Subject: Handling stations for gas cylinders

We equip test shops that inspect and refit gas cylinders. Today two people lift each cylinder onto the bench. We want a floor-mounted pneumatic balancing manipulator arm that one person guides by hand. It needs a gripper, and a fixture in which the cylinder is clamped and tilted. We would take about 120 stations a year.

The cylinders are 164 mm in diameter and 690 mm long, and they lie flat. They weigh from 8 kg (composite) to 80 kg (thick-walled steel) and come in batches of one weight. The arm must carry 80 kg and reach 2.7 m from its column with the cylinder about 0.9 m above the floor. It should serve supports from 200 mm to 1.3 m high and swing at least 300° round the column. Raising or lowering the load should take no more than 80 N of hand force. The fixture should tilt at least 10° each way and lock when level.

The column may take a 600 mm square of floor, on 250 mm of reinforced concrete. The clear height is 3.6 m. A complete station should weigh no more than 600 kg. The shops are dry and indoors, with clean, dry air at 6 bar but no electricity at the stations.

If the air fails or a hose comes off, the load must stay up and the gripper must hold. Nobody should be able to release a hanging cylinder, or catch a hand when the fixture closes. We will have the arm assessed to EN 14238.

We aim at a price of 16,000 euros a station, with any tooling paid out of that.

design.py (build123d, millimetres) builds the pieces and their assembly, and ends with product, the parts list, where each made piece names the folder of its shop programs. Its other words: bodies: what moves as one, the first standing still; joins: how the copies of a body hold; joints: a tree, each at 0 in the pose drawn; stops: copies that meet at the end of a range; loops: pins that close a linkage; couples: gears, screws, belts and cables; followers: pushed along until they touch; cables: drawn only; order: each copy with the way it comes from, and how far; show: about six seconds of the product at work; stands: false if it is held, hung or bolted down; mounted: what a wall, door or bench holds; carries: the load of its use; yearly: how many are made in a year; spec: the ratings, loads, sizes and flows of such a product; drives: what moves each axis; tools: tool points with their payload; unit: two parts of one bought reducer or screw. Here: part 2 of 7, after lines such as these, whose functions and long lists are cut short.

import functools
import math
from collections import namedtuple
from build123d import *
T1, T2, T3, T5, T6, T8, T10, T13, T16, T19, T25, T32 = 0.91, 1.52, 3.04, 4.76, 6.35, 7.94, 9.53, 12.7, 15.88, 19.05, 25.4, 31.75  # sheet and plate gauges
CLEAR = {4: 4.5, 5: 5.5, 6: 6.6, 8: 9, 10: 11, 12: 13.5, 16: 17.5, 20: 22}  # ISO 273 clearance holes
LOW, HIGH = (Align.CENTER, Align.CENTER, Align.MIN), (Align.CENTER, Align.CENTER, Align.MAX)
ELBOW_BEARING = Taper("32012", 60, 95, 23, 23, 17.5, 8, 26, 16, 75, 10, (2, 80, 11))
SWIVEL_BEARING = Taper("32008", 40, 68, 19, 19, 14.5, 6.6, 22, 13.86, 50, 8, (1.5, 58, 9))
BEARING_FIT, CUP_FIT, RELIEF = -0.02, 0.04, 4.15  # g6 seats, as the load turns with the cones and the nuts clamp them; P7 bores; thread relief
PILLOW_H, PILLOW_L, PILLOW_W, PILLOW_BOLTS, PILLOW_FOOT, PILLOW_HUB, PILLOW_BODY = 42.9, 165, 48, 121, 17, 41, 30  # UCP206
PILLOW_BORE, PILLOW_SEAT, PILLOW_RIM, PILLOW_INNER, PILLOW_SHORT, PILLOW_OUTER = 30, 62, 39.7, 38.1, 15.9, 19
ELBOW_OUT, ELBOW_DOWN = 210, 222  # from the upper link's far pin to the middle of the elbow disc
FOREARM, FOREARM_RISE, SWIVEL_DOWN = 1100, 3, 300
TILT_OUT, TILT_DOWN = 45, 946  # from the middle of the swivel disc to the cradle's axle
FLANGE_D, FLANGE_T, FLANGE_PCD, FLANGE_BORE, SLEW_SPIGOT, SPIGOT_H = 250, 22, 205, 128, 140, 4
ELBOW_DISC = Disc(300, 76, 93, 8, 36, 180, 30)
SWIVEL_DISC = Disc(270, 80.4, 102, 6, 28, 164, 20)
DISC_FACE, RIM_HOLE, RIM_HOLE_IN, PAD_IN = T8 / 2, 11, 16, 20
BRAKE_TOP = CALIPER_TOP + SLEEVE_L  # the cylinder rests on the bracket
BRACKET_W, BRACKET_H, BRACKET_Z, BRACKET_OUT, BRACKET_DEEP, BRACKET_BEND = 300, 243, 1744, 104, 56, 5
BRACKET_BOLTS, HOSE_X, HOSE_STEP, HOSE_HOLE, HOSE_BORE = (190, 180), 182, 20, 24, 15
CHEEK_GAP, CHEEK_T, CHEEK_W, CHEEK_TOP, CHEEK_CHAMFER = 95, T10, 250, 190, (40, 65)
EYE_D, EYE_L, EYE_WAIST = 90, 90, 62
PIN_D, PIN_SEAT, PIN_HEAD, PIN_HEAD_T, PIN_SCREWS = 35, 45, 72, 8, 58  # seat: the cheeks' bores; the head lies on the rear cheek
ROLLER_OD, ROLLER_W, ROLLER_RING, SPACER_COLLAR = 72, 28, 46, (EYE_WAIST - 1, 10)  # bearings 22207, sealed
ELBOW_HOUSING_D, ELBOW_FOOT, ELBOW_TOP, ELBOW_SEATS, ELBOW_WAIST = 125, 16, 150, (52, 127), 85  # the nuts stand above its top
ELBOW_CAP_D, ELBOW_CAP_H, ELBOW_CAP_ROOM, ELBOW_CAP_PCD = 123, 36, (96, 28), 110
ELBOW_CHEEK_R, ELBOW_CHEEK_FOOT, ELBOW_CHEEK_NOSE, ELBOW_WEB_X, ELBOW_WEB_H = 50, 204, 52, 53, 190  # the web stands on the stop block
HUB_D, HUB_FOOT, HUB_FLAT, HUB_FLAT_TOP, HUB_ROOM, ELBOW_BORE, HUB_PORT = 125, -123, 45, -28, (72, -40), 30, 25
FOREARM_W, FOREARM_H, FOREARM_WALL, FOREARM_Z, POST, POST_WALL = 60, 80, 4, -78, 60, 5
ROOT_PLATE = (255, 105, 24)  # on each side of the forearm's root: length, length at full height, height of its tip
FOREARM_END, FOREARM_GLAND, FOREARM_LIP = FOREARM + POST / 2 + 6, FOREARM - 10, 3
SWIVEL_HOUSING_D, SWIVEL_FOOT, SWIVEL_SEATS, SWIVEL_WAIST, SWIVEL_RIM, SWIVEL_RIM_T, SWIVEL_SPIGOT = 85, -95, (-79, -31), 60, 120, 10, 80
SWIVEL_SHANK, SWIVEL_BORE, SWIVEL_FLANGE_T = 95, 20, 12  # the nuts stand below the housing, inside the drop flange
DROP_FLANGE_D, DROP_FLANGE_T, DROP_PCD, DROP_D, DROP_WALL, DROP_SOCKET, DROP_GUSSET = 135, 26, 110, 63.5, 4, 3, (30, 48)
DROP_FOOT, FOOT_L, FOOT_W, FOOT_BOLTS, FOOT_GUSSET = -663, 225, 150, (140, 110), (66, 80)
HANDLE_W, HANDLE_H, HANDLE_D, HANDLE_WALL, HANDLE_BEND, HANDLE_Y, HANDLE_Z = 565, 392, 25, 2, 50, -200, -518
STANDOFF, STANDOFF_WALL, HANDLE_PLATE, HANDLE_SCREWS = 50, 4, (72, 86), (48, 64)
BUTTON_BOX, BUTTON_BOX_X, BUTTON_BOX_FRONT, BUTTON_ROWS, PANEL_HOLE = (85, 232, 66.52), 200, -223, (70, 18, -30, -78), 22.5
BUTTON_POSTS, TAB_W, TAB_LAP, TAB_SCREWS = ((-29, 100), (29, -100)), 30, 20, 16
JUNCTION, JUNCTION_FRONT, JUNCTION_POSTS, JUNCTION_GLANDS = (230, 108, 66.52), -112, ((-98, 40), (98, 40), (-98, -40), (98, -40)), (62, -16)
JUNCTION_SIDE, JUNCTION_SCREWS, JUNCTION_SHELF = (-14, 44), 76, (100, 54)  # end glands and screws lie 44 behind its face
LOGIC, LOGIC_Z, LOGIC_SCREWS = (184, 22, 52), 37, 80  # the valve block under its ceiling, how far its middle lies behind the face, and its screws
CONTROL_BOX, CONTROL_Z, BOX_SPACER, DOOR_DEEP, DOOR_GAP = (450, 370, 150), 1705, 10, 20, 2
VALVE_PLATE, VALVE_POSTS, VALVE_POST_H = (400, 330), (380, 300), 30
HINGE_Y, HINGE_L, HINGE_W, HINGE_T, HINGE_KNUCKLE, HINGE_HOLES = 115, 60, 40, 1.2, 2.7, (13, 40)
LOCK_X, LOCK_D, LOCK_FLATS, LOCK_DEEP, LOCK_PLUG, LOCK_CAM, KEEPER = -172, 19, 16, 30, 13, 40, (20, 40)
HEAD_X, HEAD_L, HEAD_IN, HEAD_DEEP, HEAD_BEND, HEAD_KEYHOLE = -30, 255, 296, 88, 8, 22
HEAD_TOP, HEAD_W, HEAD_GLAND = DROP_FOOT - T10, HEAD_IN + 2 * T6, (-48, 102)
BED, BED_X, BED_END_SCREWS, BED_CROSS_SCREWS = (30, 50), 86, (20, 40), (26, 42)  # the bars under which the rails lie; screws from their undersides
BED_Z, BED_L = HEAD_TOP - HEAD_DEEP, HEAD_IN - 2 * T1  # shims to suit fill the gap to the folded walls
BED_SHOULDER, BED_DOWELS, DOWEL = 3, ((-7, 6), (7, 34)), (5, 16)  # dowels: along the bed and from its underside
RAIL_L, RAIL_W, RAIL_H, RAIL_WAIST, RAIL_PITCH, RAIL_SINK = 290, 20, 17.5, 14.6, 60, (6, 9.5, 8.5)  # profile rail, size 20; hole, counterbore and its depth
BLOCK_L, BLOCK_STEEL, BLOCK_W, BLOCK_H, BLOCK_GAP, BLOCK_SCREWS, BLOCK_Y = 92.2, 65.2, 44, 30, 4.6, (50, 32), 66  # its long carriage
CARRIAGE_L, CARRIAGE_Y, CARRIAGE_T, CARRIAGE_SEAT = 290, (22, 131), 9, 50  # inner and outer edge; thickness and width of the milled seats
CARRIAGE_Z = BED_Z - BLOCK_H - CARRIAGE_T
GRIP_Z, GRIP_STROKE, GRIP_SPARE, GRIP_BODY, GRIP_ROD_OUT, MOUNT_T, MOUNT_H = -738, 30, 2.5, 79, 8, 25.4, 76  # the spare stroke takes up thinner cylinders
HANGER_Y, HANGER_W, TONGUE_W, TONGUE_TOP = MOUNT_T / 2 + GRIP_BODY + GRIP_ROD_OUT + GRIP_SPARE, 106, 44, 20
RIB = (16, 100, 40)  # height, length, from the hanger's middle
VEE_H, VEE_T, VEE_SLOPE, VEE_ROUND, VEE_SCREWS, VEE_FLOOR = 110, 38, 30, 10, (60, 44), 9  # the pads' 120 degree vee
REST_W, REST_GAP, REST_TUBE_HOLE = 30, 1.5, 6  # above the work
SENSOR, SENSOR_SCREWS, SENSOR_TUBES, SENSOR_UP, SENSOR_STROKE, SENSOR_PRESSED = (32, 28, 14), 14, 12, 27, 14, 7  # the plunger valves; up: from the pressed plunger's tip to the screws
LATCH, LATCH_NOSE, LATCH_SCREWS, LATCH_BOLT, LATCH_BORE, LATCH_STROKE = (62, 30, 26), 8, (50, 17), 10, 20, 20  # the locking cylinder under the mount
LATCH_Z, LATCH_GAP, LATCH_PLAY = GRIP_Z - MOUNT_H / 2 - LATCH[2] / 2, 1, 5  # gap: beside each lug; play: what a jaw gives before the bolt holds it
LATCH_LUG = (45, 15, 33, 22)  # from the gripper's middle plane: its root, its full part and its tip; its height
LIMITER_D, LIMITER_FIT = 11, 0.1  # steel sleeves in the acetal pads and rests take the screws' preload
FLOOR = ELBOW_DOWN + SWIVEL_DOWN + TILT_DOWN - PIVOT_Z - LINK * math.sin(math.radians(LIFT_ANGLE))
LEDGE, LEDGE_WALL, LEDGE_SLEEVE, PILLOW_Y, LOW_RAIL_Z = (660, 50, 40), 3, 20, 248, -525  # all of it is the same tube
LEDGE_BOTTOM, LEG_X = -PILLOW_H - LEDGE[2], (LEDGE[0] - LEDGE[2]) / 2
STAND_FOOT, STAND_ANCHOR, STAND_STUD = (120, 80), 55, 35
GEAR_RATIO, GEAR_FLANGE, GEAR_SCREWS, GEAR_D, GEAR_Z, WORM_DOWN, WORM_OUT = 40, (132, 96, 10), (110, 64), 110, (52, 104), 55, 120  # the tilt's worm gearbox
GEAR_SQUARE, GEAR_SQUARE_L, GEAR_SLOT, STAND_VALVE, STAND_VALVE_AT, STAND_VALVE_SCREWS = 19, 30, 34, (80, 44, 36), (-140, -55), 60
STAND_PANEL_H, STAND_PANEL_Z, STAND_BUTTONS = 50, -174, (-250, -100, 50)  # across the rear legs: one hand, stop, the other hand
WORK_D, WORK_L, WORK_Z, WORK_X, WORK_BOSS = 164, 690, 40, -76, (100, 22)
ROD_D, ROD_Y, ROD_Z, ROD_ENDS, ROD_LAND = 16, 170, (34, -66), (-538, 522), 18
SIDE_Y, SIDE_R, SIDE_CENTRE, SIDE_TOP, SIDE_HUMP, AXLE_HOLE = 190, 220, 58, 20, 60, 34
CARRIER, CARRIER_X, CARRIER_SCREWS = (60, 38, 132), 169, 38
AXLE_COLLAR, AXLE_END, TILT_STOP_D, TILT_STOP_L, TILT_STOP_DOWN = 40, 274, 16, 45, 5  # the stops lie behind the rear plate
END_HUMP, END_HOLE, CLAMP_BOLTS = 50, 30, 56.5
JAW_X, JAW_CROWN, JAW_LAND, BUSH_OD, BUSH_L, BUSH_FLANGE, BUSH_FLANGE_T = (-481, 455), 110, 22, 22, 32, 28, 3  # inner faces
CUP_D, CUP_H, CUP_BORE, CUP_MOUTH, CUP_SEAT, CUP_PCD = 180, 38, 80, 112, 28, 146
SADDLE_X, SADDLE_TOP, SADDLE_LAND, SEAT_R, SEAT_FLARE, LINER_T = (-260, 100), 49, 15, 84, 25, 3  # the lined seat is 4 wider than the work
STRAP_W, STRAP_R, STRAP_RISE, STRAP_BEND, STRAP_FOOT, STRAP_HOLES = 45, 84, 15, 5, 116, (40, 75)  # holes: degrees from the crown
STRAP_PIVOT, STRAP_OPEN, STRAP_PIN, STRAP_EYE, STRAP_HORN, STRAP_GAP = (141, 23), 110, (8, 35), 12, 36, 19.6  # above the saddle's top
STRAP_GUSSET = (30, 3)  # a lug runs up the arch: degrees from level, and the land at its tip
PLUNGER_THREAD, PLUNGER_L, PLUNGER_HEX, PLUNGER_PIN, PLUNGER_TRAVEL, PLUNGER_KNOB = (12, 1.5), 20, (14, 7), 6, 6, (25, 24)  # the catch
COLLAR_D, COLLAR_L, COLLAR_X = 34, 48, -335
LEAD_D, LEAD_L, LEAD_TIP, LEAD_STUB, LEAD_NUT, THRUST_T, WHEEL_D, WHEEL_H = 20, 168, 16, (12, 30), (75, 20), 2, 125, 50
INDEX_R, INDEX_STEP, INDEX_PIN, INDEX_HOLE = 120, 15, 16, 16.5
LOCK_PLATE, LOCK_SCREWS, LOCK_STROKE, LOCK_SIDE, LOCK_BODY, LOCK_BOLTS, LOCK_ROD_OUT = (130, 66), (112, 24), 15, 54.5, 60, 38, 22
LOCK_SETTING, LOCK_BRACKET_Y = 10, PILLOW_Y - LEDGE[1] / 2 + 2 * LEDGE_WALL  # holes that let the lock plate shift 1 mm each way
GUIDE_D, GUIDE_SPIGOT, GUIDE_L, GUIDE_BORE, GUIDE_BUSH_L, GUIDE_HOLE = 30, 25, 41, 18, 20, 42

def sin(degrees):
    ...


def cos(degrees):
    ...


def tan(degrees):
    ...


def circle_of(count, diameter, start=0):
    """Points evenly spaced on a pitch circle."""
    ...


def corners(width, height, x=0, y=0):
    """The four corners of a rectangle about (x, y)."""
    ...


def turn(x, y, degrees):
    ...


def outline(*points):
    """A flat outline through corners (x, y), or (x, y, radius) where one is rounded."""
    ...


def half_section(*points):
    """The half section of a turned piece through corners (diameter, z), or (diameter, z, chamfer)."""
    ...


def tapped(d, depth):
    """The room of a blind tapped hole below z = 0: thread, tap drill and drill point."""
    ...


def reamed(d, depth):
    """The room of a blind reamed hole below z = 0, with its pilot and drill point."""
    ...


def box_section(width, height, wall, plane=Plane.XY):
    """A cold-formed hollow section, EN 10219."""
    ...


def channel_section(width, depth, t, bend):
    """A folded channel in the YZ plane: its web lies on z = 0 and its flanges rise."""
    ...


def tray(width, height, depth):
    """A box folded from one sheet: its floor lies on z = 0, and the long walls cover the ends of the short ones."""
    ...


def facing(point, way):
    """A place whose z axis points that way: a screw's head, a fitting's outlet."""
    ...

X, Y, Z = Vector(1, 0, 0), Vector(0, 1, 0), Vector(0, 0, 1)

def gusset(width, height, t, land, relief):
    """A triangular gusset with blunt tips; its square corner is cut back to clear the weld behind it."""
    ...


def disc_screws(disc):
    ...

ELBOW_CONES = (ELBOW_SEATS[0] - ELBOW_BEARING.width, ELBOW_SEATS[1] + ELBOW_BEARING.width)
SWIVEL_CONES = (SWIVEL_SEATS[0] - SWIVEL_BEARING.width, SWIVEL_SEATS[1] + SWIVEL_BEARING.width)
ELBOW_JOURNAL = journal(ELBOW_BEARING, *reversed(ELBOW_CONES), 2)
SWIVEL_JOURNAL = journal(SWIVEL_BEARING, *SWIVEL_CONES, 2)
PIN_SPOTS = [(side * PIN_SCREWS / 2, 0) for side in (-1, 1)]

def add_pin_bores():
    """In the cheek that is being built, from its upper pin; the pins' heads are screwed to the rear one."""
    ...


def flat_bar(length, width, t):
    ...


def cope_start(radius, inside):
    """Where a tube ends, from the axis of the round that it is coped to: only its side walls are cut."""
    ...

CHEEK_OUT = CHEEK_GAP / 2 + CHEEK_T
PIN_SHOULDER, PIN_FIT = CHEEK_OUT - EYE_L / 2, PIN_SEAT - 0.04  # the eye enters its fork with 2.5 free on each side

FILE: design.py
def make_link_pin():
    """Its shoulder fills the rear cheek's bore and reaches to the first bearing."""
    shank, tip = PIN_D - 0.02, 1 - 2 * CHEEK_OUT  # short of the cap's floor, so that the screw clamps the bearings and their spacer
    with BuildPart() as pin:
        revolve(half_section((0, tip), (shank, tip, 1.5), (shank, -PIN_SHOULDER), (PIN_FIT, -PIN_SHOULDER, 1), (PIN_FIT, 0), (PIN_HEAD, 0), (PIN_HEAD, PIN_HEAD_T, 1), (0, PIN_HEAD_T)), Axis.Z)
        with Locations(facing((0, 0, tip), -Z)):
            add(tapped(12, 22), mode=Mode.SUBTRACT)
        with Locations(*PIN_SPOTS):
            Hole(CLEAR[6] / 2)
    return pin.part


def make_pin_cap():
    """A cup over the pin's end; it slides in the front cheek's bore, and so takes up the welded fork's width."""
    bore = PIN_D + 0.02
    with BuildPart() as cap:
        revolve(half_section((CLEAR[12], 0), (bore, 0), (bore, -PIN_SHOULDER, 0.5), (PIN_FIT, -PIN_SHOULDER, 1), (PIN_FIT, PIN_HEAD_T, 1), (CLEAR[12], PIN_HEAD_T)), Axis.Z)
    return cap.part


def make_bearing_spacer():
    """Its collar keeps it within 0.5 of the eye's axis, until the pin lifts it clear of the waist."""
    end, bore, hub, (collar, width) = EYE_L / 2 - ROLLER_W, PIN_D + 0.2, ROLLER_RING - 2, SPACER_COLLAR
    half = [(bore, end, 1), (hub, end), (hub, width / 2), (collar, width / 2, 1)]
    with BuildPart() as spacer:
        revolve(half_section(*[(d, side * z, *rest) for side in (1, -1) for d, z, *rest in half[::side]]), Axis.Z)
    return spacer.part


# ================================================================ elbow and forearm
ELBOW_CHEEK_END = ELBOW_OUT - math.sqrt((ELBOW_HOUSING_D / 2) ** 2 - (CHEEK_GAP / 2) ** 2)  # where a cheek meets the housing


def make_elbow_cheek():
    """About the upper link's far pin."""
    with BuildPart() as cheek:
        extrude(outline((-ELBOW_CHEEK_R, -ELBOW_CHEEK_FOOT, 44), (ELBOW_CHEEK_END, -ELBOW_CHEEK_FOOT), (ELBOW_CHEEK_END, -ELBOW_CHEEK_NOSE), (30, 58, 50), (-ELBOW_CHEEK_R, 58, 55)), CHEEK_T)
        add_pin_bores()
    return cheek.part


def make_elbow_web():
    return flat_bar(CHEEK_GAP, ELBOW_WEB_H, T6)


ELBOW_CAP_SCREWS = circle_of(4, ELBOW_CAP_PCD, 45)


def make_elbow_housing():
    od = ELBOW_BEARING.od - CUP_FIT
    with BuildPart() as housing:
        revolve(half_section((od, ELBOW_FOOT, 1), (ELBOW_HOUSING_D, ELBOW_FOOT, 1), (ELBOW_HOUSING_D, ELBOW_TOP, 1), (od, ELBOW_TOP, 1), (od, ELBOW_SEATS[1]), (ELBOW_WAIST, ELBOW_SEATS[1]),
                             (ELBOW_WAIST, ELBOW_SEATS[0]), (od, ELBOW_SEATS[0])), Axis.Z)
        with Locations(*[(x, y, ELBOW_TOP) for x, y in ELBOW_CAP_SCREWS]):
            add(tapped(5, 13), mode=Mode.SUBTRACT)
    return housing.part


def make_elbow_cap():
    """A cup over the slotted nuts; its top is tapped M32 x 1.5 for the conduit."""
    room, roof = ELBOW_CAP_ROOM
    with BuildPart() as cap:
        revolve(half_section((room, 0, 1), (ELBOW_CAP_D, 0, 0.5), (ELBOW_CAP_D, ELBOW_CAP_H, 1), (32, ELBOW_CAP_H), (32, roof), (room, roof)), Axis.Z)
        with Locations(*ELBOW_CAP_SCREWS):
            Hole(CLEAR[5] / 2)
    return cap.part


HUB_PORT_Z = FOREARM_Z + HUB_FLAT * tan(FOREARM_RISE)


def make_elbow_spindle():
    bearing, (room, roof) = ELBOW_BEARING, HUB_ROOM
    with BuildPart() as spindle:
        revolve(half_section((ELBOW_BORE, ELBOW_JOURNAL[0][1]), *ELBOW_JOURNAL, (bearing.shoulder, ELBOW_CONES[0], 2), (bearing.shoulder, -DISC_FACE),
                             (HUB_D, -DISC_FACE, 1), (HUB_D, HUB_FOOT, 1), (room, HUB_FOOT, 1), (room, roof), (ELBOW_BORE, roof)), Axis.Z)
        with Locations((HUB_FLAT, 0, HUB_FLAT_TOP)):  # the forearm is welded to this flat
            Box(HUB_D, HUB_D, HUB_D, align=(Align.MIN, Align.CENTER, Align.MAX), mode=Mode.SUBTRACT)
        with Locations(facing((HUB_FLAT, 0, HUB_PORT_Z), X)):
            Hole(HUB_PORT / 2, 20)
        with Locations(*[(x, y, -DISC_FACE) for x, y in disc_screws(ELBOW_DISC)]):
            add(tapped(ELBOW_DISC.screw, 15), mode=Mode.SUBTRACT)
    return spindle.part


def along_forearm(x):
    return x / cos(FOREARM_RISE)


BRAKE_TUBE_X, BRAKE_TUBE_HOLE = along_forearm(FOREARM_GLAND) - 50, 10


def make_forearm():
    """Along its own axis, from the elbow's; both ends are mitred to stand upright."""
    with BuildPart() as tube:
        extrude(box_section(FOREARM_W, FOREARM_H, FOREARM_WALL, Plane.YZ), FOREARM_END + FOREARM_H)
        for x, keep in ((HUB_FLAT, Keep.TOP), (FOREARM_END, Keep.BOTTOM)):
            split(bisect_by=Plane(origin=(along_forearm(x), 0, 0), z_dir=(cos(FOREARM_RISE), 0, -sin(FOREARM_RISE))), keep=keep)
        with Locations((along_forearm(FOREARM_GLAND), 0, FOREARM_H / 2)):
            Hole(32 / 2, 2 * FOREARM_WALL)  # M32 x 1.5 for the conduit
        with Locations((BRAKE_TUBE_X, 0, FOREARM_H / 2)):
            Hole(BRAKE_TUBE_HOLE / 2, 2 * FOREARM_WALL)  # the swivel brake's tube leaves here
    return tube.part


def make_root_plate():
    """From the hub's flat, rising with the forearm; it nearly doubles the section at the weld."""
    length, full, tip = ROOT_PLATE
    half = [(0, FOREARM_H / 2), (full, FOREARM_H / 2, 60), (length, tip / 2, 10)]
    with BuildPart() as plate:
        extrude(outline(*[(x, side * y + x * tan(FOREARM_RISE), *r) for side in (1, -1) for x, y, *r in half[::side]]), T8)
    return plate.part


def make_forearm_cap():
    with BuildPart() as cap:
        with BuildSketch():
            RectangleRounded(FOREARM_W + 2 * FOREARM_LIP, FOREARM_H + 2 * FOREARM_LIP, 8)
        extrude(amount=T5)
    return cap.part


POST_H = SWIVEL_DOWN + FOREARM_Z + FOREARM * tan(FOREARM_RISE) - FOREARM_H / 2 / cos(FOREARM_RISE) - BRAKE_TOP


def make_post():
    with BuildPart() as post:
        extrude(box_section(POST, POST, POST_WALL), POST_H + POST)
        split(bisect_by=Plane(origin=(0, 0, POST_H), z_dir=(-sin(FOREARM_RISE), 0, cos(FOREARM_RISE))), keep=Keep.BOTTOM)
    return post.part


# ================================================================ swivel and drop tube
def make_swivel_spindle():
    bearing, shank = SWIVEL_BEARING, POST - 2 * POST_WALL - 0.4
    with BuildPart() as spindle:
        revolve(half_section((SWIVEL_BORE, SWIVEL_JOURNAL[0][1]), *SWIVEL_JOURNAL, (bearing.shoulder, SWIVEL_CONES[1], 1.5), (bearing.shoulder, BRAKE_TOP),
                             (shank, BRAKE_TOP + 1), (shank, SWIVEL_SHANK, 1), (SWIVEL_BORE, SWIVEL_SHANK)), Axis.Z)
    return spindle.part


DROP_SCREWS = circle_of(4, DROP_PCD, 45)


def make_swivel_housing():
    od, pilot, rim, flange = SWIVEL_BEARING.od - CUP_FIT, SWIVEL_SPIGOT, -DISC_FACE - SWIVEL_RIM_T, SWIVEL_FOOT + SWIVEL_FLANGE_T
    with BuildPart() as housing:
        revolve(half_section((od, SWIVEL_FOOT - SPIGOT_H, 1), (pilot, SWIVEL_FOOT - SPIGOT_H, 0.5), (pilot, SWIVEL_FOOT), (DROP_FLANGE_D, SWIVEL_FOOT, 1), (DROP_FLANGE_D, flange, 1),
                             (SWIVEL_HOUSING_D, flange), (SWIVEL_HOUSING_D, rim), (SWIVEL_RIM, rim), (SWIVEL_RIM, -DISC_FACE, 1),
                             (pilot, -DISC_FACE), (pilot, 1, 1), (od, 1, 1), (od, SWIVEL_SEATS[1]), (SWIVEL_WAIST, SWIVEL_SEATS[1]), (SWIVEL_WAIST, SWIVEL_SEATS[0]), (od, SWIVEL_SEATS[0])), Axis.Z)
        with Locations(*[(x, y, SWIVEL_FOOT) for x, y in DROP_SCREWS]):
            Hole(10 / 2, SWIVEL_FLANGE_T)
        with Locations(*[(x, y, -DISC_FACE) for x, y in disc_screws(SWIVEL_DISC)]):
            Hole(SWIVEL_DISC.screw / 2, SWIVEL_RIM_T)
    return housing.part


def make_drop_flange():
    recess, floor, bore, socket = SWIVEL_SPIGOT + 0.08, DROP_FLANGE_T - SPIGOT_H - 1, SWIVEL_BEARING.nut[1] + 3, DROP_D + 0.5
    with BuildPart() as flange:
        revolve(half_section((socket, 0), (DROP_FLANGE_D, 0, 1), (DROP_FLANGE_D, DROP_FLANGE_T, 1), (recess, DROP_FLANGE_T, 1), (recess, floor), (bore, floor), (bore, DROP_SOCKET), (socket, DROP_SOCKET)), Axis.Z)
        with Locations(*DROP_SCREWS):
            Hole(CLEAR[10] / 2)
    return flange.part


DROP_TOP = SWIVEL_FOOT - DROP_FLANGE_T


def make_drop_tube():
    with BuildPart() as tube:
        with BuildSketch():
            Circle(DROP_D / 2)
            Circle(DROP_D / 2 - DROP_WALL, mode=Mode.SUBTRACT)
        extrude(amount=DROP_TOP + DROP_SOCKET - DROP_FOOT)
    return tube.part


def make_drop_gusset():
    return gusset(*DROP_GUSSET, T6, 4, 6)


FOOT_SPOTS = corners(*FOOT_BOLTS, -12)  # from the middle of the tool head


def make_foot_plate():
    with BuildPart() as plate:
        with BuildSketch():
            RectangleRounded(FOOT_L, FOOT_W, 10)
        extrude(amount=T10)
        with Locations(*FOOT_SPOTS):
            Hole(CLEAR[10] / 2)
    return plate.part


def make_foot_gusset():
    return gusset(*FOOT_GUSSET, T8, 5, 7)


# ================================================================ handlebar and boxes
HANDLE_BACK = -HANDLE_Y - HANDLE_D / 2 - T6  # where the handle's plate lies on the stand-off's
STANDOFF_START, STANDOFF_END = cope_start(DROP_D / 2, STANDOFF - 2 * STANDOFF_WALL), HANDLE_BACK - T10
UPRIGHT_END = HANDLE_H / 2 - 7


def make_standoff():
    """Along x from the drop tube's axis."""
    with BuildPart() as tube:
        extrude(box_section(STANDOFF, STANDOFF, STANDOFF_WALL, Plane.YZ.offset(STANDOFF_START)), STANDOFF_END - STANDOFF_START)
        Hole(DROP_D / 2)
    return tube.part


JUNCTION_SPOTS = [(side * JUNCTION_SCREWS / 2, 0) for side in (-1, 1)]


def make_junction_shelf():
    """About the two screws that hold the junction box on it."""
    with BuildPart() as shelf:
        with BuildSketch():
            with Locations((0, -10)):
                RectangleRounded(*JUNCTION_SHELF, 5)
        extrude(amount=T5)
        with Locations(*JUNCTION_SPOTS):
            Hole(CLEAR[6] / 2)
    return shelf.part


def handle_plate(t, hole):
    with BuildPart() as plate:
        with BuildSketch():
            RectangleRounded(*HANDLE_PLATE, 6)
        extrude(amount=t)
        with Locations(*corners(*HANDLE_SCREWS)):
            Hole(hole / 2)
    return plate.part


def make_standoff_plate():
    return handle_plate(T10, 8)


def make_handle_plate():
    return handle_plate(T6, CLEAR[8])


def make_handle_bow():
    """Half of the loop: two are butt welded under the ends of the upright."""
    x, y = HANDLE_W / 2, HANDLE_H / 2
    with BuildPart() as half:
        with BuildLine() as path:
            FilletPolyline((0, -y), (x, -y), (x, y), (0, y), radius=HANDLE_BEND)
        with BuildSketch(Plane(origin=(0, -y, 0), z_dir=X)):
            Circle(HANDLE_D / 2)
            Circle(HANDLE_D / 2 - HANDLE_WALL, mode=Mode.SUBTRACT)
        sweep(path=path.line)
    return half.part


def make_handle_upright():
    with BuildPart() as tube:
        with BuildSketch(Plane.YZ):
            Circle(HANDLE_D / 2)
            Circle(HANDLE_D / 2 - HANDLE_WALL, mode=Mode.SUBTRACT)
        extrude(amount=UPRIGHT_END, both=True)
        with Locations((HANDLE_H / 2, 0), (-HANDLE_H / 2, 0)):
            Hole(HANDLE_D / 2)
    return tube.part


TAB_START = BUTTON_BOX_X + BUTTON_BOX[0] / 2 - TAB_LAP
TAB_SPOTS = [(TAB_START + TAB_LAP / 2 - 2, side * TAB_SCREWS / 2) for side in (-1, 1)]
BUTTON_GLAND_Z = 44  # behind the box's face


def make_box_tab():
    """From the handlebar's middle; its end is notched round the loop's tube."""
    with BuildPart() as tab:
        extrude(outline((TAB_START, -TAB_W / 2, 3), (HANDLE_W / 2 - 7, -TAB_W / 2), (HANDLE_W / 2 - 7, TAB_W / 2), (TAB_START, TAB_W / 2, 3)), T3)
        with Locations((HANDLE_W / 2, 0)):
            Hole(HANDLE_D / 2)
        with Locations(*TAB_SPOTS):
            Hole(CLEAR[4] / 2)
    return tab.part


def make_button_box():
    """Its face lies on z = 0; both hands' boxes are the same, so each end has the holes for either tab."""
    width, height, _ = BUTTON_BOX
    with BuildPart() as box:
        add(tray(*BUTTON_BOX))
        with Locations(*[(0, y) for y in BUTTON_ROWS]):
            Hole(PANEL_HOLE / 2, 2 * T2)
        with Locations(*BUTTON_POSTS):
            Hole(CLEAR[5] / 2, 2 * T2)
        with Locations(facing((0, height / 2, BUTTON_GLAND_Z), Y)):
            Hole(25.4 / 2, 2 * T2)
        with Locations(*[facing((side * (x - BUTTON_BOX_X), 0, HANDLE_Y - BUTTON_BOX_FRONT + z), Y) for side in (-1, 1) for x, z in TAB_SPOTS]):
            Hole(CLEAR[4] / 2)
    return box.part


def box_cover(size, posts):
    with BuildPart() as cover:
        with BuildSketch():
            RectangleRounded(size[0], size[1], 2)
            with Locations(*posts):
                Circle(CLEAR[5] / 2, mode=Mode.SUBTRACT)
        extrude(amount=T2)
    return cover.part


def make_button_box_cover():
    return box_cover(BUTTON_BOX, BUTTON_POSTS)


def make_junction_box():
    width, height, _ = JUNCTION
    x, y = JUNCTION_GLANDS
    with BuildPart() as box:
        add(tray(*JUNCTION))
        with Locations((x, y), (-x, y)):
            Hole(25.4 / 2, 2 * T2)
        with Locations(facing((0, *JUNCTION_SIDE), X)):
            Hole(32.4 / 2)
        with Locations(*JUNCTION_POSTS):
            Hole(CLEAR[5] / 2, 2 * T2)
        with Locations(*[facing((x, -height / 2, JUNCTION_SIDE[1]), -Y) for x, _ in JUNCTION_SPOTS]):
            Hole(CLEAR[6] / 2, 2 * T2)
        with Locations(*[facing((side * LOGIC_SCREWS / 2, height / 2, LOGIC_Z), Y) for side in (-1, 1)]):
            Hole(CLEAR[5] / 2, 2 * T2)
    return box.part


def make_junction_box_cover():
    return box_cover(JUNCTION, JUNCTION_POSTS)


# The control box's back lies on z = 0, y is up, and +x points to the lift cylinder.
BOX_RISE, BOX_HOSE_HOLE = BRACKET_Z - CONTROL_Z, 20
BOX_BOLTS = corners(*BRACKET_BOLTS, 0, BOX_RISE)
BOX_HOSES = [(0, BOX_RISE), (HOSE_X, BOX_RISE + HOSE_STEP), (HOSE_X, BOX_RISE - HOSE_STEP)]  # supply, back from the receiver, out to it
ARM_GLAND, BRAKE_GLAND, LIFT_GLAND, LOW_STOP_GLAND = (-80, 112), (-170, 85), (60, 112), (-150, 46)  # along the wall, and from the back
HINGE_SPOTS = [y + side * HINGE_HOLES[1] / 2 for y in (-HINGE_Y, HINGE_Y) for side in (-1, 1)]
DOOR_SEAM = CONTROL_BOX[2] + DOOR_GAP / 2
SERVICE_SCREWS = corners(60, 40, 110, 105)  # in the floor, under the service unit
DRAINS, DRAIN_HOLE = [(104, -170), (164, -170)], 7  # in the back, for the tubes from its two bowls


def make_control_box():
    width, height, _ = CONTROL_BOX
    with BuildPart() as box:
        add(tray(*CONTROL_BOX))
        for spots, d in ((BOX_BOLTS, CLEAR[8]), (corners(*VALVE_POSTS), CLEAR[6]), (BOX_HOSES, BOX_HOSE_HOLE), (DRAINS, DRAIN_HOLE)):
            with Locations(*spots):
                Hole(d / 2, 2 * T2)
        with Locations(facing((ARM_GLAND[0], height / 2, ARM_GLAND[1]), Y), facing((width / 2, *LIFT_GLAND), X)):
            Hole(32.4 / 2, 2 * T2)
        with Locations(facing((BRAKE_GLAND[0], -height / 2, BRAKE_GLAND[1]), -Y), facing((LOW_STOP_GLAND[0], height / 2, LOW_STOP_GLAND[1]), Y)):
            Hole(20.4 / 2, 2 * T2)
        with Locations(*[facing((x, -height / 2, z), -Y) for x, z in SERVICE_SCREWS]):
            Hole(CLEAR[5] / 2, 2 * T2)
        with Locations(*[facing((width / 2, y, DOOR_SEAM - HINGE_HOLES[0]), X) for y in HINGE_SPOTS]):
            Hole(2.8 / 2, 2 * T2)
    return box.part


def make_door():
    """Its face lies on z = 0, and the hinges are at -x."""
    width, height, _ = CONTROL_BOX
    with BuildPart() as door:
        add(tray(width, height, DOOR_DEEP))
        with BuildSketch():
            with Locations((-LOCK_X, 0)):  # two flats keep the lock from turning
                Circle(LOCK_D / 2 + 0.1)
                Rectangle(2 * LOCK_D, LOCK_FLATS + 0.2, mode=Mode.INTERSECT)
        extrude(amount=T2, mode=Mode.SUBTRACT)
        with Locations(*[facing((-width / 2, y, DOOR_DEEP + DOOR_GAP / 2 - HINGE_HOLES[0]), -X) for y in HINGE_SPOTS]):
            Hole(2.8 / 2, 2 * T2)
    return door.part


def make_lock_keeper():
    return flat_bar(*KEEPER, T3)


# What stands on the valve plate: middle, size and the two screws of each
MANIFOLD_AT, MANIFOLD = (-110, -85), (170, 80)
REGULATORS_AT, REGULATOR = ((-20, 125), (55, 125)), 50
VALVE_SCREWS = [(MANIFOLD_AT[0] + side * 70, MANIFOLD_AT[1]) for side in (-1, 1)] + [(x + side * 17, y) for x, y in REGULATORS_AT for side in (-1, 1)]


def make_valve_plate():
    with BuildPart() as plate:
        with BuildSketch():
            RectangleRounded(*VALVE_PLATE, 8)
            for spots, d in ((corners(*VALVE_POSTS), CLEAR[6]), (BOX_HOSES, BOX_HOSE_HOLE), (VALVE_SCREWS, CLEAR[5])):
                with Locations(*spots):
                    Circle(d / 2, mode=Mode.SUBTRACT)
        extrude(amount=T2)
    return plate.part


# ================================================================ gripper
CHECK_BLOCK_SCREWS = [(-HEAD_L / 2 + 12, z) for z in (40, 70)]  # along the head, and down from its top
HEAD_SCREWS = [(side * BED_X, BED_Z + z) for side in (-1, 1) for z in BED_END_SCREWS]
RAIL_SPOTS = [k * RAIL_PITCH for k in range(-2, 3)]
WORK_AXIS = WORK_Z - TILT_DOWN
WORK_TOP = WORK_AXIS + WORK_D / 2


def make_tool_head():
    """Drawn on its back: the web lies on z = 0."""
    with BuildPart() as head:
        extrude(channel_section(HEAD_W, HEAD_DEEP, T6, HEAD_BEND), HEAD_L / 2, both=True)
        with Locations(*FOOT_SPOTS):
            Hole(CLEAR[10] / 2)
        with Locations((HEAD_GLAND[0], -HEAD_GLAND[1])):
            Hole(32 / 2)  # M32 x 1.5 for the conduit
        with Locations(*[facing((x, 0, HEAD_TOP - z), Y) for x, z in HEAD_SCREWS]):
            Hole(CLEAR[10] / 2)
        with Locations(facing((0, 0, HEAD_TOP - GRIP_Z), Y)):
            Hole(HEAD_KEYHOLE / 2)  # the piston rods' screws enter these as the jaws open
        with Locations(*[facing((x, HEAD_W / 2, z), Y) for x, z in CHECK_BLOCK_SCREWS]):
            Hole(5 / 2, 2 * T6)
    return head.part


def make_head_rail():
    """The milled bed of a profile rail, size 20, across the head; its seat lies on z = 0. Its rail is set parallel to the datum bed's by running the jaws."""
    with BuildPart() as bed:
        Box(BED_L, *BED, align=LOW)
        with Locations(*[facing((x, 0, 0), -Z) for x in RAIL_SPOTS]):
            add(tapped(5, 13), mode=Mode.SUBTRACT)
        with Locations(*[facing((side * BED_L / 2, 0, z), X * side) for side in (-1, 1) for z in BED_END_SCREWS]):
            add(tapped(10, 21), mode=Mode.SUBTRACT)
        with Locations(*[facing((0, 0, z), Y) for z in BED_CROSS_SCREWS]):
            Hole(CLEAR[8] / 2)
        with Locations(*[facing((x, 0, z), Y) for x, z in BED_DOWELS]):
            Hole(DOWEL[0] / 2)
    return bed.part


def make_datum_bed():
    """The other bed: its rail lies against a shoulder."""
    with BuildPart() as bed:
        add(make_head_rail())
        with Locations((0, -BED[0] / 2, 0)):
            Box(BED_L, (BED[0] - RAIL_W) / 2, BED_SHOULDER, align=(Align.CENTER, Align.MIN, Align.MAX))
    return bed.part

def make_head_shim():
    """It is pushed up between a bed and the head's wall, astride the two screws, before they are tightened."""
    with BuildPart() as shim:
        with BuildSketch():
            RectangleRounded(*BED, 2, align=(Align.CENTER, Align.MIN))
            SlotCenterPoint((0, BED[1]), (0, BED_END_SCREWS[0]), CLEAR[10], mode=Mode.SUBTRACT)
        extrude(amount=T1)
    return shim.part


MOUNT_L, MOUNT_TAPPED, DOWEL_DEEP = 2 * BED_X - BED[0], 19, DOWEL[1] / 2 + 2
LATCH_TIP = T5 + 1.5 * LATCH_GAP - LATCH_STROKE  # of the bolt, when it is through both lugs
LATCH_SPOTS = corners(*LATCH_SCREWS, LATCH[0] / 2)  # from the locking cylinder's nose
SHUT_VALVE_X = LATCH_TIP - SENSOR_UP


def make_cylinder_mount():
    """Between the two beds, about the axis of the cylinders that stand back to back on it; its milled ends are dowelled to the beds."""
    with BuildPart() as mount:
        Box(MOUNT_L, MOUNT_H, MOUNT_T)
        with Locations(*corners(CLAMP_BOLTS, CLAMP_BOLTS)):
            Hole(6 / 2)
        with Locations(*[facing((side * MOUNT_L / 2, BED_Z + z - GRIP_Z, 0), X * side) for side in (-1, 1) for z in BED_CROSS_SCREWS]):
            add(tapped(8, MOUNT_TAPPED), mode=Mode.SUBTRACT)
        with Locations(*[facing((side * MOUNT_L / 2, BED_Z + z - GRIP_Z, -y), X * side) for side in (-1, 1) for y, z in BED_DOWELS]):
            add(reamed(DOWEL[0], DOWEL_DEEP), mode=Mode.SUBTRACT)
        with Locations(*[facing((LATCH_NOSE + x, -MOUNT_H / 2, y), -Y) for x, y in LATCH_SPOTS]):
            add(tapped(4, 11), mode=Mode.SUBTRACT)
        with Locations(*[facing((SHUT_VALVE_X, -MOUNT_H / 2, side * SENSOR_SCREWS / 2), -Y) for side in (-1, 1)]):
            add(tapped(5, 12), mode=Mode.SUBTRACT)
    return mount.part


REST_L = BED_Z + BED[1] - WORK_TOP - REST_GAP


def make_work_rest():
    """About the work's top: the gripper is lowered until two of these meet it."""
    with BuildPart() as rest:
        with Locations((0, REST_GAP, 0)):
            Box(REST_W, REST_L, T19, align=(Align.CENTER, Align.MIN, Align.MIN))
        with Locations(*[(0, BED_Z + z - WORK_TOP) for z in BED_CROSS_SCREWS]):
            Hole(LIMITER_D / 2)
        with Locations(*[(side * SENSOR_SCREWS / 2, SENSOR_UP) for side in (-1, 1)]):
            Hole(5 / 2)
        with Locations(*[(side * SENSOR_TUBES / 2, LATCH_Z - WORK_TOP) for side in (-1, 1)]):
            Hole(REST_TUBE_HOLE / 2)  # for the shut valve's tubes
    return rest.part


CARRIAGE_SPOTS = [spot for side in (-1, 1) for spot in corners(*reversed(BLOCK_SCREWS), side * BED_X, BLOCK_Y)]


def make_carriage_plate():
    """From the gripper's middle plane; the hanger's tongue stands through its slot."""
    inner, outer = CARRIAGE_Y
    with BuildPart() as plate:
        with BuildSketch():
            with Locations((0, (inner + outer) / 2)):
                RectangleRounded(CARRIAGE_L, outer - inner, 8)
            with Locations((0, HANGER_Y)):
                Rectangle(TONGUE_W + 3, T13 + 0.5, align=(Align.CENTER, Align.MIN), mode=Mode.SUBTRACT)
        extrude(amount=T10)
        with Locations((-BED_X, 0, CARRIAGE_T), (BED_X, 0, CARRIAGE_T)):  # seats for the rails' carriages
            Box(CARRIAGE_SEAT, 3 * outer, T10, align=LOW, mode=Mode.SUBTRACT)
        with Locations(*CARRIAGE_SPOTS):
            Hole(CLEAR[5] / 2)
    return plate.part


def make_hanger():
    """A jaw of the gripper, about the work's axis: the pad is screwed to its foot, and the piston rod to its tongue."""
    shoulder, rod = CARRIAGE_Z - WORK_AXIS, GRIP_Z - WORK_AXIS
    half = [(HANGER_W / 2, -VEE_H / 2, 5), (HANGER_W / 2, shoulder), (TONGUE_W / 2, shoulder), (TONGUE_W / 2, rod + TONGUE_TOP, 10)]
    with BuildPart() as hanger:
        extrude(outline(*[(side * x, *rest) for side in (1, -1) for x, *rest in half[::side]]), T13)
        with Locations((0, rod)):
            Hole(CLEAR[10] / 2)
        with Locations(*corners(*VEE_SCREWS)):
            Hole(8 / 2)
    return hanger.part


def make_hanger_rib():
    with BuildPart() as rib:
        extrude(outline((0, 0), (RIB[0], 0), (RIB[0], -RIB[1] + 30), (5, -RIB[1]), (0, -RIB[1])), T6)
    return rib.part


def make_latch_lug():
    """On a carriage plate, whose underside is y = 0. The bolt drops into its slot only when the jaw is shut, and rides on its tip when it is open."""
    (root, full, tip, height), edge, over = LATCH_LUG, CARRIAGE_Y[0], T10 + 1.5
    with BuildPart() as lug:
        with BuildSketch():
            add(outline((root, T10), (root, height, 6), (-tip, height, 2), (-tip, over, 2), (-full, over, 1), (-full, 0, 3), (edge, 0), (edge, T10)))
            with Locations((0, LATCH_Z - CARRIAGE_Z)):
                SlotOverall(LATCH_BOLT + 2 * LATCH_PLAY, LATCH_BOLT + 1.5, mode=Mode.SUBTRACT)
        extrude(amount=T5)
    return lug.part


VEE_BOTTOM = HANGER_Y - WORK_D / 2 / cos(VEE_SLOPE)  # from the pad's back
VEE_MOUTH = (VEE_T - VEE_BOTTOM) / tan(VEE_SLOPE)


def make_grip_pad():
    """Its back lies on z = 0. The vee's lower flank reaches under the work, whose weight wedges the jaws apart; the latch holds them if the air does not."""
    with BuildPart() as pad:
        with BuildSketch(Plane.YZ):
            add(outline((-VEE_H / 2, 0), (VEE_H / 2, 0), (VEE_H / 2, VEE_T), (VEE_MOUTH, VEE_T), (0, VEE_BOTTOM, VEE_ROUND), (-VEE_MOUTH, VEE_T), (-VEE_H / 2, VEE_T)))
        extrude(amount=HANGER_W / 2, both=True)
        with Locations(*[(x, y, VEE_T) for x, y in corners(*VEE_SCREWS)]):
            CounterBoreHole(LIMITER_D / 2, 15 / 2, VEE_T - VEE_FLOOR)
    return pad.part


# ================================================================ the fixture's stand
LEG_L = LEDGE_BOTTOM - FLOOR - T10


def make_ledge():
    """A top rail; a threaded sleeve is welded through it under each screw of the pillow block."""
    with BuildPart() as tube:
        extrude(box_section(LEDGE[1], LEDGE[2], LEDGE_WALL, Plane.YZ), LEDGE[0] / 2, both=True)
        with Locations((PILLOW_BOLTS / 2, 0), (-PILLOW_BOLTS / 2, 0)):
            Hole(LEDGE_SLEEVE / 2)
    return tube.part


def make_stand_leg():
    with BuildPart() as tube:
        extrude(box_section(LEDGE[2], LEDGE[1], LEDGE_WALL), LEG_L)
    return tube.part


def low_tube(length, width, height):
    with BuildPart() as tube:
        extrude(box_section(width, height, LEDGE_WALL, Plane.YZ), length / 2, both=True)
        with Locations((0, 0, -height / 2)):
            Hole(5 / 2, 2 * LEDGE_WALL)  # vent for welding
    return tube.part


def make_stand_rail():
    return low_tube(2 * LEG_X - LEDGE[2], LEDGE[1], LEDGE[2])


def make_stand_tie():
    return low_tube(2 * PILLOW_Y - LEDGE[1], LEDGE[2], LEDGE[1])


def make_stand_foot():
    """About its leg, with the anchor at +x."""
    with BuildPart() as foot:
        with BuildSketch():
            with Locations(((STAND_FOOT[0] - STAND_FOOT[1]) / 2, 0)):
                RectangleRounded(*STAND_FOOT, 10)
            with Locations((0, 0), (STAND_ANCHOR, 0)):  # the leg's drain, and the anchor
                Circle(CLEAR[12] / 2, mode=Mode.SUBTRACT)
        extrude(amount=T10)
    return foot.part


STAND_VALVE_SPOTS = [(STAND_VALVE_AT[0] + side * STAND_VALVE_SCREWS / 2, STAND_VALVE_AT[1]) for side in (-1, 1)]


def make_gear_bracket():
    """On the rear rail, about the axle, which drops into its slot; its wing carries the fixture's valves."""
    half, top, end = GEAR_FLANGE[0] / 2 + 4, GEAR_FLANGE[1] / 2, STAND_VALVE_AT[0] - STAND_VALVE[0] / 2 - 5
    wing = STAND_VALVE_AT[1] + STAND_VALVE[1] / 2
    with BuildPart() as bracket:
        with BuildSketch():
            add(outline((end, LEDGE_BOTTOM + 5, 5), (half, LEDGE_BOTTOM + 5, 5), (half, top, 8), (-half, top, 8), (-half, wing, 10), (end, wing, 5)))
            SlotCenterPoint((0, top), (0, 0), GEAR_SLOT, mode=Mode.SUBTRACT)
        extrude(amount=T10)
        with Locations(*corners(*GEAR_SCREWS)):
            Hole(8 / 2)
        with Locations(*STAND_VALVE_SPOTS):
            Hole(5 / 2)
    return bracket.part


def make_stand_panel():
    """Across the rear legs; it keeps both hands 300 apart and away from the clamp."""
    with BuildPart() as panel:
        with BuildSketch():
            RectangleRounded(LEDGE[0] - 20, STAND_PANEL_H, 5)
            with Locations(*[(x, 0) for x in STAND_BUTTONS]):
                Circle(PANEL_HOLE / 2, mode=Mode.SUBTRACT)
        extrude(amount=T6)
    return panel.part


def make_lock_bracket():
    """Under the front rail, about the lock pin."""
    with BuildPart() as bracket:
        with BuildSketch():
            half, top, bottom = LOCK_PLATE[0] / 2, LEDGE_BOTTOM + INDEX_R, -LOCK_PLATE[1] / 2
            add(outline((-half, top), (-half, bottom, 6), (half, bottom, 6), (half, top)))
            Circle(GUIDE_HOLE / 2, mode=Mode.SUBTRACT)
        extrude(amount=T10)
        with Locations(*corners(*LOCK_SCREWS)):
            Hole(8 / 2)
    return bracket.part


# ================================================================ cradle and clamp
RODS = [(y, z) for z in ROD_Z for y in (-ROD_Y, ROD_Y)]
CARRIER_SPOTS = [(side * CARRIER_X + k * CARRIER_SCREWS / 2, 0) for side in (-1, 1) for k in (-1, 1)]
ROD_FIT, SADDLE_FIT = ROD_D + 0.03, ROD_D + 0.2  # on one rod; on all four at once
INDEX_SPOTS = [turn(0, -INDEX_R, k * INDEX_STEP) for k in (-1, 0, 1)]
TILT_STOP_X = (PILLOW_H - TILT_STOP_D / 2 - TILT_STOP_DOWN * cos(INDEX_STEP)) / sin(INDEX_STEP)  # it lands on the rail just as an outer index hole lies before the pin


def make_side_plate():
    with BuildPart() as plate:
        with BuildSketch():
            with Locations((0, SIDE_CENTRE)):
                Circle(SIDE_R)
            with Locations((0, SIDE_TOP)):
                Rectangle(3 * SIDE_R, 2 * SIDE_R, align=(Align.CENTER, Align.MIN), mode=Mode.SUBTRACT)
            Circle(SIDE_HUMP)
            Circle(AXLE_HOLE / 2, mode=Mode.SUBTRACT)
            with Locations(*INDEX_SPOTS):
                Circle(INDEX_HOLE / 2, mode=Mode.SUBTRACT)
        extrude(amount=T6)
        with Locations(*CARRIER_SPOTS):
            Hole(CLEAR[12] / 2)
    return plate.part


SIDE_OUT = SIDE_Y + T6
AXLE_SHOULDER, GEAR_FACE = PILLOW_Y - PILLOW_SHORT - SIDE_OUT, PILLOW_Y + LEDGE[1] / 2 + T10
SQUARE_START = GEAR_FACE + 1.5 - SIDE_OUT


def axle(length):
    """Welded into a side plate, whose outer face is z = 0; its seat takes a UCP206."""
    d, spigot = PILLOW_BORE - 0.02, AXLE_HOLE - 0.3
    with BuildPart() as stub:
        revolve(half_section((0, -T6), (spigot, -T6, 1), (spigot, 0), (AXLE_COLLAR, 0), (AXLE_COLLAR, AXLE_SHOULDER, 1), (d, AXLE_SHOULDER), (d, length, 1), (0, length)), Axis.Z)
    return stub.part


def make_axle():
    return axle(AXLE_END - SIDE_OUT)


def make_drive_axle():
    """Its ISO 5211 square goes into the tilt's gearbox."""
    with BuildPart() as stub:
        add(axle(SQUARE_START + GEAR_SQUARE_L))
        with BuildSketch(Plane.XY.offset(SQUARE_START)):
            Circle(AXLE_COLLAR / 2)
            Rectangle(GEAR_SQUARE, GEAR_SQUARE, mode=Mode.SUBTRACT)
        extrude(amount=GEAR_SQUARE_L, mode=Mode.SUBTRACT)
    return stub.part


def make_tilt_stop():
    with BuildPart() as pin:
        Cylinder(TILT_STOP_D / 2, TILT_STOP_L, align=LOW)
    return pin.part


def make_rod_carrier():
    """Its outer face lies on y = 0; heights are from the axle."""
    length, width, height = CARRIER
    middle, inset = sum(ROD_Z) / 2, SIDE_Y - ROD_Y
    with BuildPart() as block:
        with Locations((0, width / 2, middle)):
            Box(length, width, height)
        with Locations(*[facing((0, inset, z), X) for z in ROD_Z]):
            Hole(ROD_FIT / 2)
        with Locations(*[facing((k * CARRIER_SCREWS / 2, 0, 0), Y) for k in (-1, 1)]):
            Hole(12 / 2)
        with Locations((0, inset, middle + height / 2), (0, inset, middle - height / 2)):
            Hole(8 / 2, height / 2 + middle - ROD_Z[0])  # set screws
    return block.part


ROD_L = ROD_ENDS[1] - ROD_ENDS[0]


def make_guide_rod():
    with BuildPart() as rod:
        Cylinder(ROD_D / 2, ROD_L, align=LOW)
        with Locations((0, 0, ROD_L), facing((0, 0, 0), -Z)):
            add(tapped(8, 19), mode=Mode.SUBTRACT)
    return rod.part


def gable(land, crown):
    """The outline of a plate across the cradle: round the four rods, and up over the work's axis."""
    side, top, bottom = ROD_Y + land, ROD_Z[0] + land, ROD_Z[1] - land
    rise = math.hypot(side, top - WORK_Z)
    slope = math.degrees(math.asin(crown / rise) - math.atan2(top - WORK_Z, side))  # of the tangent from the corner to the crown
    return outline((-side, bottom, land), (side, bottom, land), (side, top, land), (0, WORK_Z + crown / cos(slope), crown), (-side, top, land))


def make_end_plate():
    with BuildPart() as plate:
        extrude(gable(ROD_LAND, END_HUMP), T16)
        with Locations(*RODS, *corners(CLAMP_BOLTS, CLAMP_BOLTS, 0, WORK_Z)):
            Hole(CLEAR[8] / 2)
        with Locations((0, WORK_Z)):
            Hole(END_HOLE / 2)
    return plate.part


CUP_SCREWS = circle_of(3, CUP_PCD, 90)


def make_jaw():
    with BuildPart() as jaw:
        extrude(gable(JAW_LAND, JAW_CROWN), T16)
        with Locations(*RODS):
            Hole(BUSH_OD / 2)
        with Locations((0, WORK_Z)):
            Hole(LEAD_TIP / 2)
            with Locations(*CUP_SCREWS):
                Hole(CLEAR[8] / 2)
    return jaw.part


def make_jaw_cup():
    with BuildPart() as cup:
        revolve(half_section((CUP_BORE, 0), (CUP_D, 0, 1), (CUP_D, CUP_H, 6), (CUP_MOUTH, CUP_H, 6), (CUP_MOUTH, CUP_SEAT), (CUP_BORE, CUP_SEAT)), Axis.Z)
        with Locations(*[facing((x, y, 0), -Z) for x, y in CUP_SCREWS]):
            add(tapped(8, 22), mode=Mode.SUBTRACT)
    return cup.part


PIVOT_HEIGHT = SADDLE_TOP + STRAP_PIVOT[1]


def seat_shape(radius, top):
    """The room for the work in a saddle, up to this height: a round seat, and flanks that flare from it."""
    centre = WORK_Z - WORK_D / 2 + SEAT_R
    x, y = turn(radius, 0, -SEAT_FLARE)
    wide = x + (top - centre - y) * tan(SEAT_FLARE)
    with BuildSketch() as sketch:
        with BuildLine():
            ThreePointArc((-x, centre + y), (0, centre - radius), (x, centre + y))
            Polyline((x, centre + y), (wide, top), (-wide, top), (-x, centre + y))
        make_face()
    return sketch.sketch


def make_saddle():
    """The strap hinges on its rear ear, and leans on that ear's horn when open; its catch goes into the front ear."""
    side, bottom, (pivot, rise) = ROD_Y + ROD_LAND, ROD_Z[1] - SADDLE_LAND, STRAP_PIVOT
    (foot, foot_up), (horn, horn_up) = (turn(-along, T5 - rise, -STRAP_OPEN) for along in (0, STRAP_HORN))
    inner, outer, top = pivot + foot, pivot + STRAP_EYE + 2, PIVOT_HEIGHT + STRAP_EYE
    with BuildPart() as saddle:
        with BuildSketch():
            add(outline((-side, bottom, 10), (side, bottom, 10), (side, SADDLE_TOP, 4), (outer, SADDLE_TOP, 7), (outer, PIVOT_HEIGHT + horn_up, 6), (pivot + horn, PIVOT_HEIGHT + horn_up, 2),
                        (inner, PIVOT_HEIGHT + foot_up), (inner, SADDLE_TOP, 7), (-inner, SADDLE_TOP, 7), (-inner, top, 10), (-outer, top, 10), (-outer, SADDLE_TOP, 7), (-side, SADDLE_TOP, 4)))
            add(seat_shape(SEAT_R + LINER_T, SADDLE_TOP), mode=Mode.SUBTRACT)
        extrude(amount=T19)
        with Locations(*RODS):
            Hole(SADDLE_FIT / 2)
        with Locations((pivot, PIVOT_HEIGHT)):
            Hole(STRAP_PIN[0] / 2)
        with Locations((-pivot, PIVOT_HEIGHT)):
            Hole((PLUNGER_PIN + 0.5) / 2)
        with Locations(facing((-side, ROD_Z[0], T19 / 2), -X)):
            Hole(8 / 2, ROD_LAND)  # locks it on the rod
    return saddle.part


STRAP_TOP = STRAP_RISE + STRAP_R + T5


def make_strap():
    """An arch over the work; its feet lie on z = 0."""
    wall = STRAP_R + T5
    with BuildPart() as strap:
        with BuildSketch(Plane.YZ):
            with BuildLine():
                FilletPolyline((STRAP_FOOT, 0), (STRAP_R, 0), (STRAP_R, STRAP_RISE), radius=STRAP_BEND + T5)
                FilletPolyline((STRAP_FOOT, T5), (wall, T5), (wall, STRAP_RISE), radius=STRAP_BEND)
                Line((STRAP_FOOT, 0), (STRAP_FOOT, T5))
                mirror(about=Plane.YZ)
                CenterArc((0, STRAP_RISE), STRAP_R, 0, 180)
                CenterArc((0, STRAP_RISE), wall, 0, 180)
            make_face()
        extrude(amount=STRAP_W / 2, both=True)
        Hole(CLEAR[8] / 2)
        with Locations(*[Pos(0, 0, STRAP_RISE) * Rot(side * angle, 0, 0) * Pos(0, 0, wall) for side in (-1, 1) for angle in STRAP_HOLES]):
            Hole(CLEAR[5] / 2, 2 * T5)  # for the pads that slimmer cylinders need
    return strap.part


def strap_lug(hole):
    """About its eye, beside the saddle's ear; it is welded on a foot of the strap and up its arch, and stiffens the bend between them."""
    wall, centre, (angle, land) = STRAP_R + T5, Vector(-STRAP_PIVOT[0], STRAP_RISE - STRAP_PIVOT[1]), STRAP_GUSSET
    toe, heel, base = centre.X + STRAP_FOOT, centre.X + wall + STRAP_BEND + 1, T5 - STRAP_PIVOT[1]
    root, tip = (centre + turn(radius, 0, angle) for radius in (wall, wall + land))
    with BuildPart() as lug:
        with BuildSketch():
            add(outline((heel, base), (toe, base), (STRAP_EYE, -STRAP_EYE, 10), (STRAP_EYE, STRAP_EYE, 10), (tip.X, tip.Y), (root.X, root.Y), (centre.X + wall, centre.Y)))
            with Locations(centre):
                Circle(wall, mode=Mode.SUBTRACT)
        extrude(amount=T8)
        Hole(hole / 2)
    return lug.part


def make_hinge_lug():
    return strap_lug(STRAP_PIN[0] + 0.5)


def make_catch_lug():
    return strap_lug(PLUNGER_THREAD[0])


def make_rod_collar():
    with BuildPart() as collar:
        revolve(half_section((ROD_FIT, 0, 0.5), (COLLAR_D, 0, 1), (COLLAR_D, COLLAR_L, 1), (ROD_FIT, COLLAR_L, 0.5)), Axis.Z)
        with Locations(facing((COLLAR_D / 2, 0, COLLAR_L / 2), X)):
            Hole(8 / 2, COLLAR_D / 2)
    return collar.part


LEAD_JOURNAL = THRUST_T + T16 + 0.2
LEAD_PIN_Z = LEAD_L + 10


def make_lead_screw():
    """Its thrust shoulder lies on z = 0."""
    tip, (stub, length) = LEAD_TIP - 0.06, LEAD_STUB
    with BuildPart() as screw:
        revolve(half_section((0, -LEAD_JOURNAL), (tip, -LEAD_JOURNAL, 0.5), (tip, 0), (LEAD_D, 0, 0.5), (LEAD_D, LEAD_L, 1.5), (stub - 0.03, LEAD_L), (stub - 0.03, LEAD_L + length, 0.5), (0, LEAD_L + length)), Axis.Z)
        with Locations(facing((0, 0, -LEAD_JOURNAL), -Z)):
            add(tapped(8, 17), mode=Mode.SUBTRACT)
        with Locations(facing((0, 0, LEAD_PIN_Z), X)):
            Hole(4 / 2)
    return screw.part


def make_lead_nut():
    with BuildPart() as nut:
        Box(LEAD_NUT[0], LEAD_NUT[0], LEAD_NUT[1], align=LOW)
        Hole(LEAD_D / 2)
        with Locations(*corners(CLAMP_BOLTS, CLAMP_BOLTS)):
            Hole(8 / 2)
    return nut.part


def make_lock_plate():
    with BuildPart() as plate:
        with BuildSketch():
            RectangleRounded(*LOCK_PLATE, 6)
        extrude(amount=T13)
        Hole(GUIDE_SPIGOT / 2)
        with Locations(*corners(*LOCK_SCREWS)):
            Hole(LOCK_SETTING / 2)
        with Locations(*corners(LOCK_BOLTS, LOCK_BOLTS)):
            Hole(5 / 2)
    return plate.part


def make_lock_guide():
    spigot, bore = GUIDE_SPIGOT - 0.1, GUIDE_BORE
    with BuildPart() as guide:
        revolve(half_section((bore, 0.7 - T13, 0.5), (spigot, 0.7 - T13, 0.5), (spigot, 0), (GUIDE_D, 0), (GUIDE_D, GUIDE_L, 1), (bore, GUIDE_L, 0.5)), Axis.Z)
    return guide.part


LOCK_FACE = LOCK_BRACKET_Y + T10 + T13
LOCK_PIN_L = LOCK_FACE - LOCK_ROD_OUT - SIDE_Y + 3


def make_lock_pin():
    """Its M8 stud screws into the piston rod; its lead-in goes right through the side plate."""
    d = INDEX_PIN - 0.06
    with BuildPart() as pin:
        revolve(half_section((0, -11), (8, -11, 0.8), (8, -2.65), (6.2, -2.65), (6.2, 0), (d, 0, 0.5), (d, LOCK_PIN_L, 3), (0, LOCK_PIN_L)), Axis.Z)
    return pin.part


# ================================================================ bought parts
def hexagon(flats, z=0):
    with BuildSketch(Plane.XY.offset(z)) as sketch:
        RegularPolygon(flats / 2, 6, major_radius=False)
    return sketch.sketch
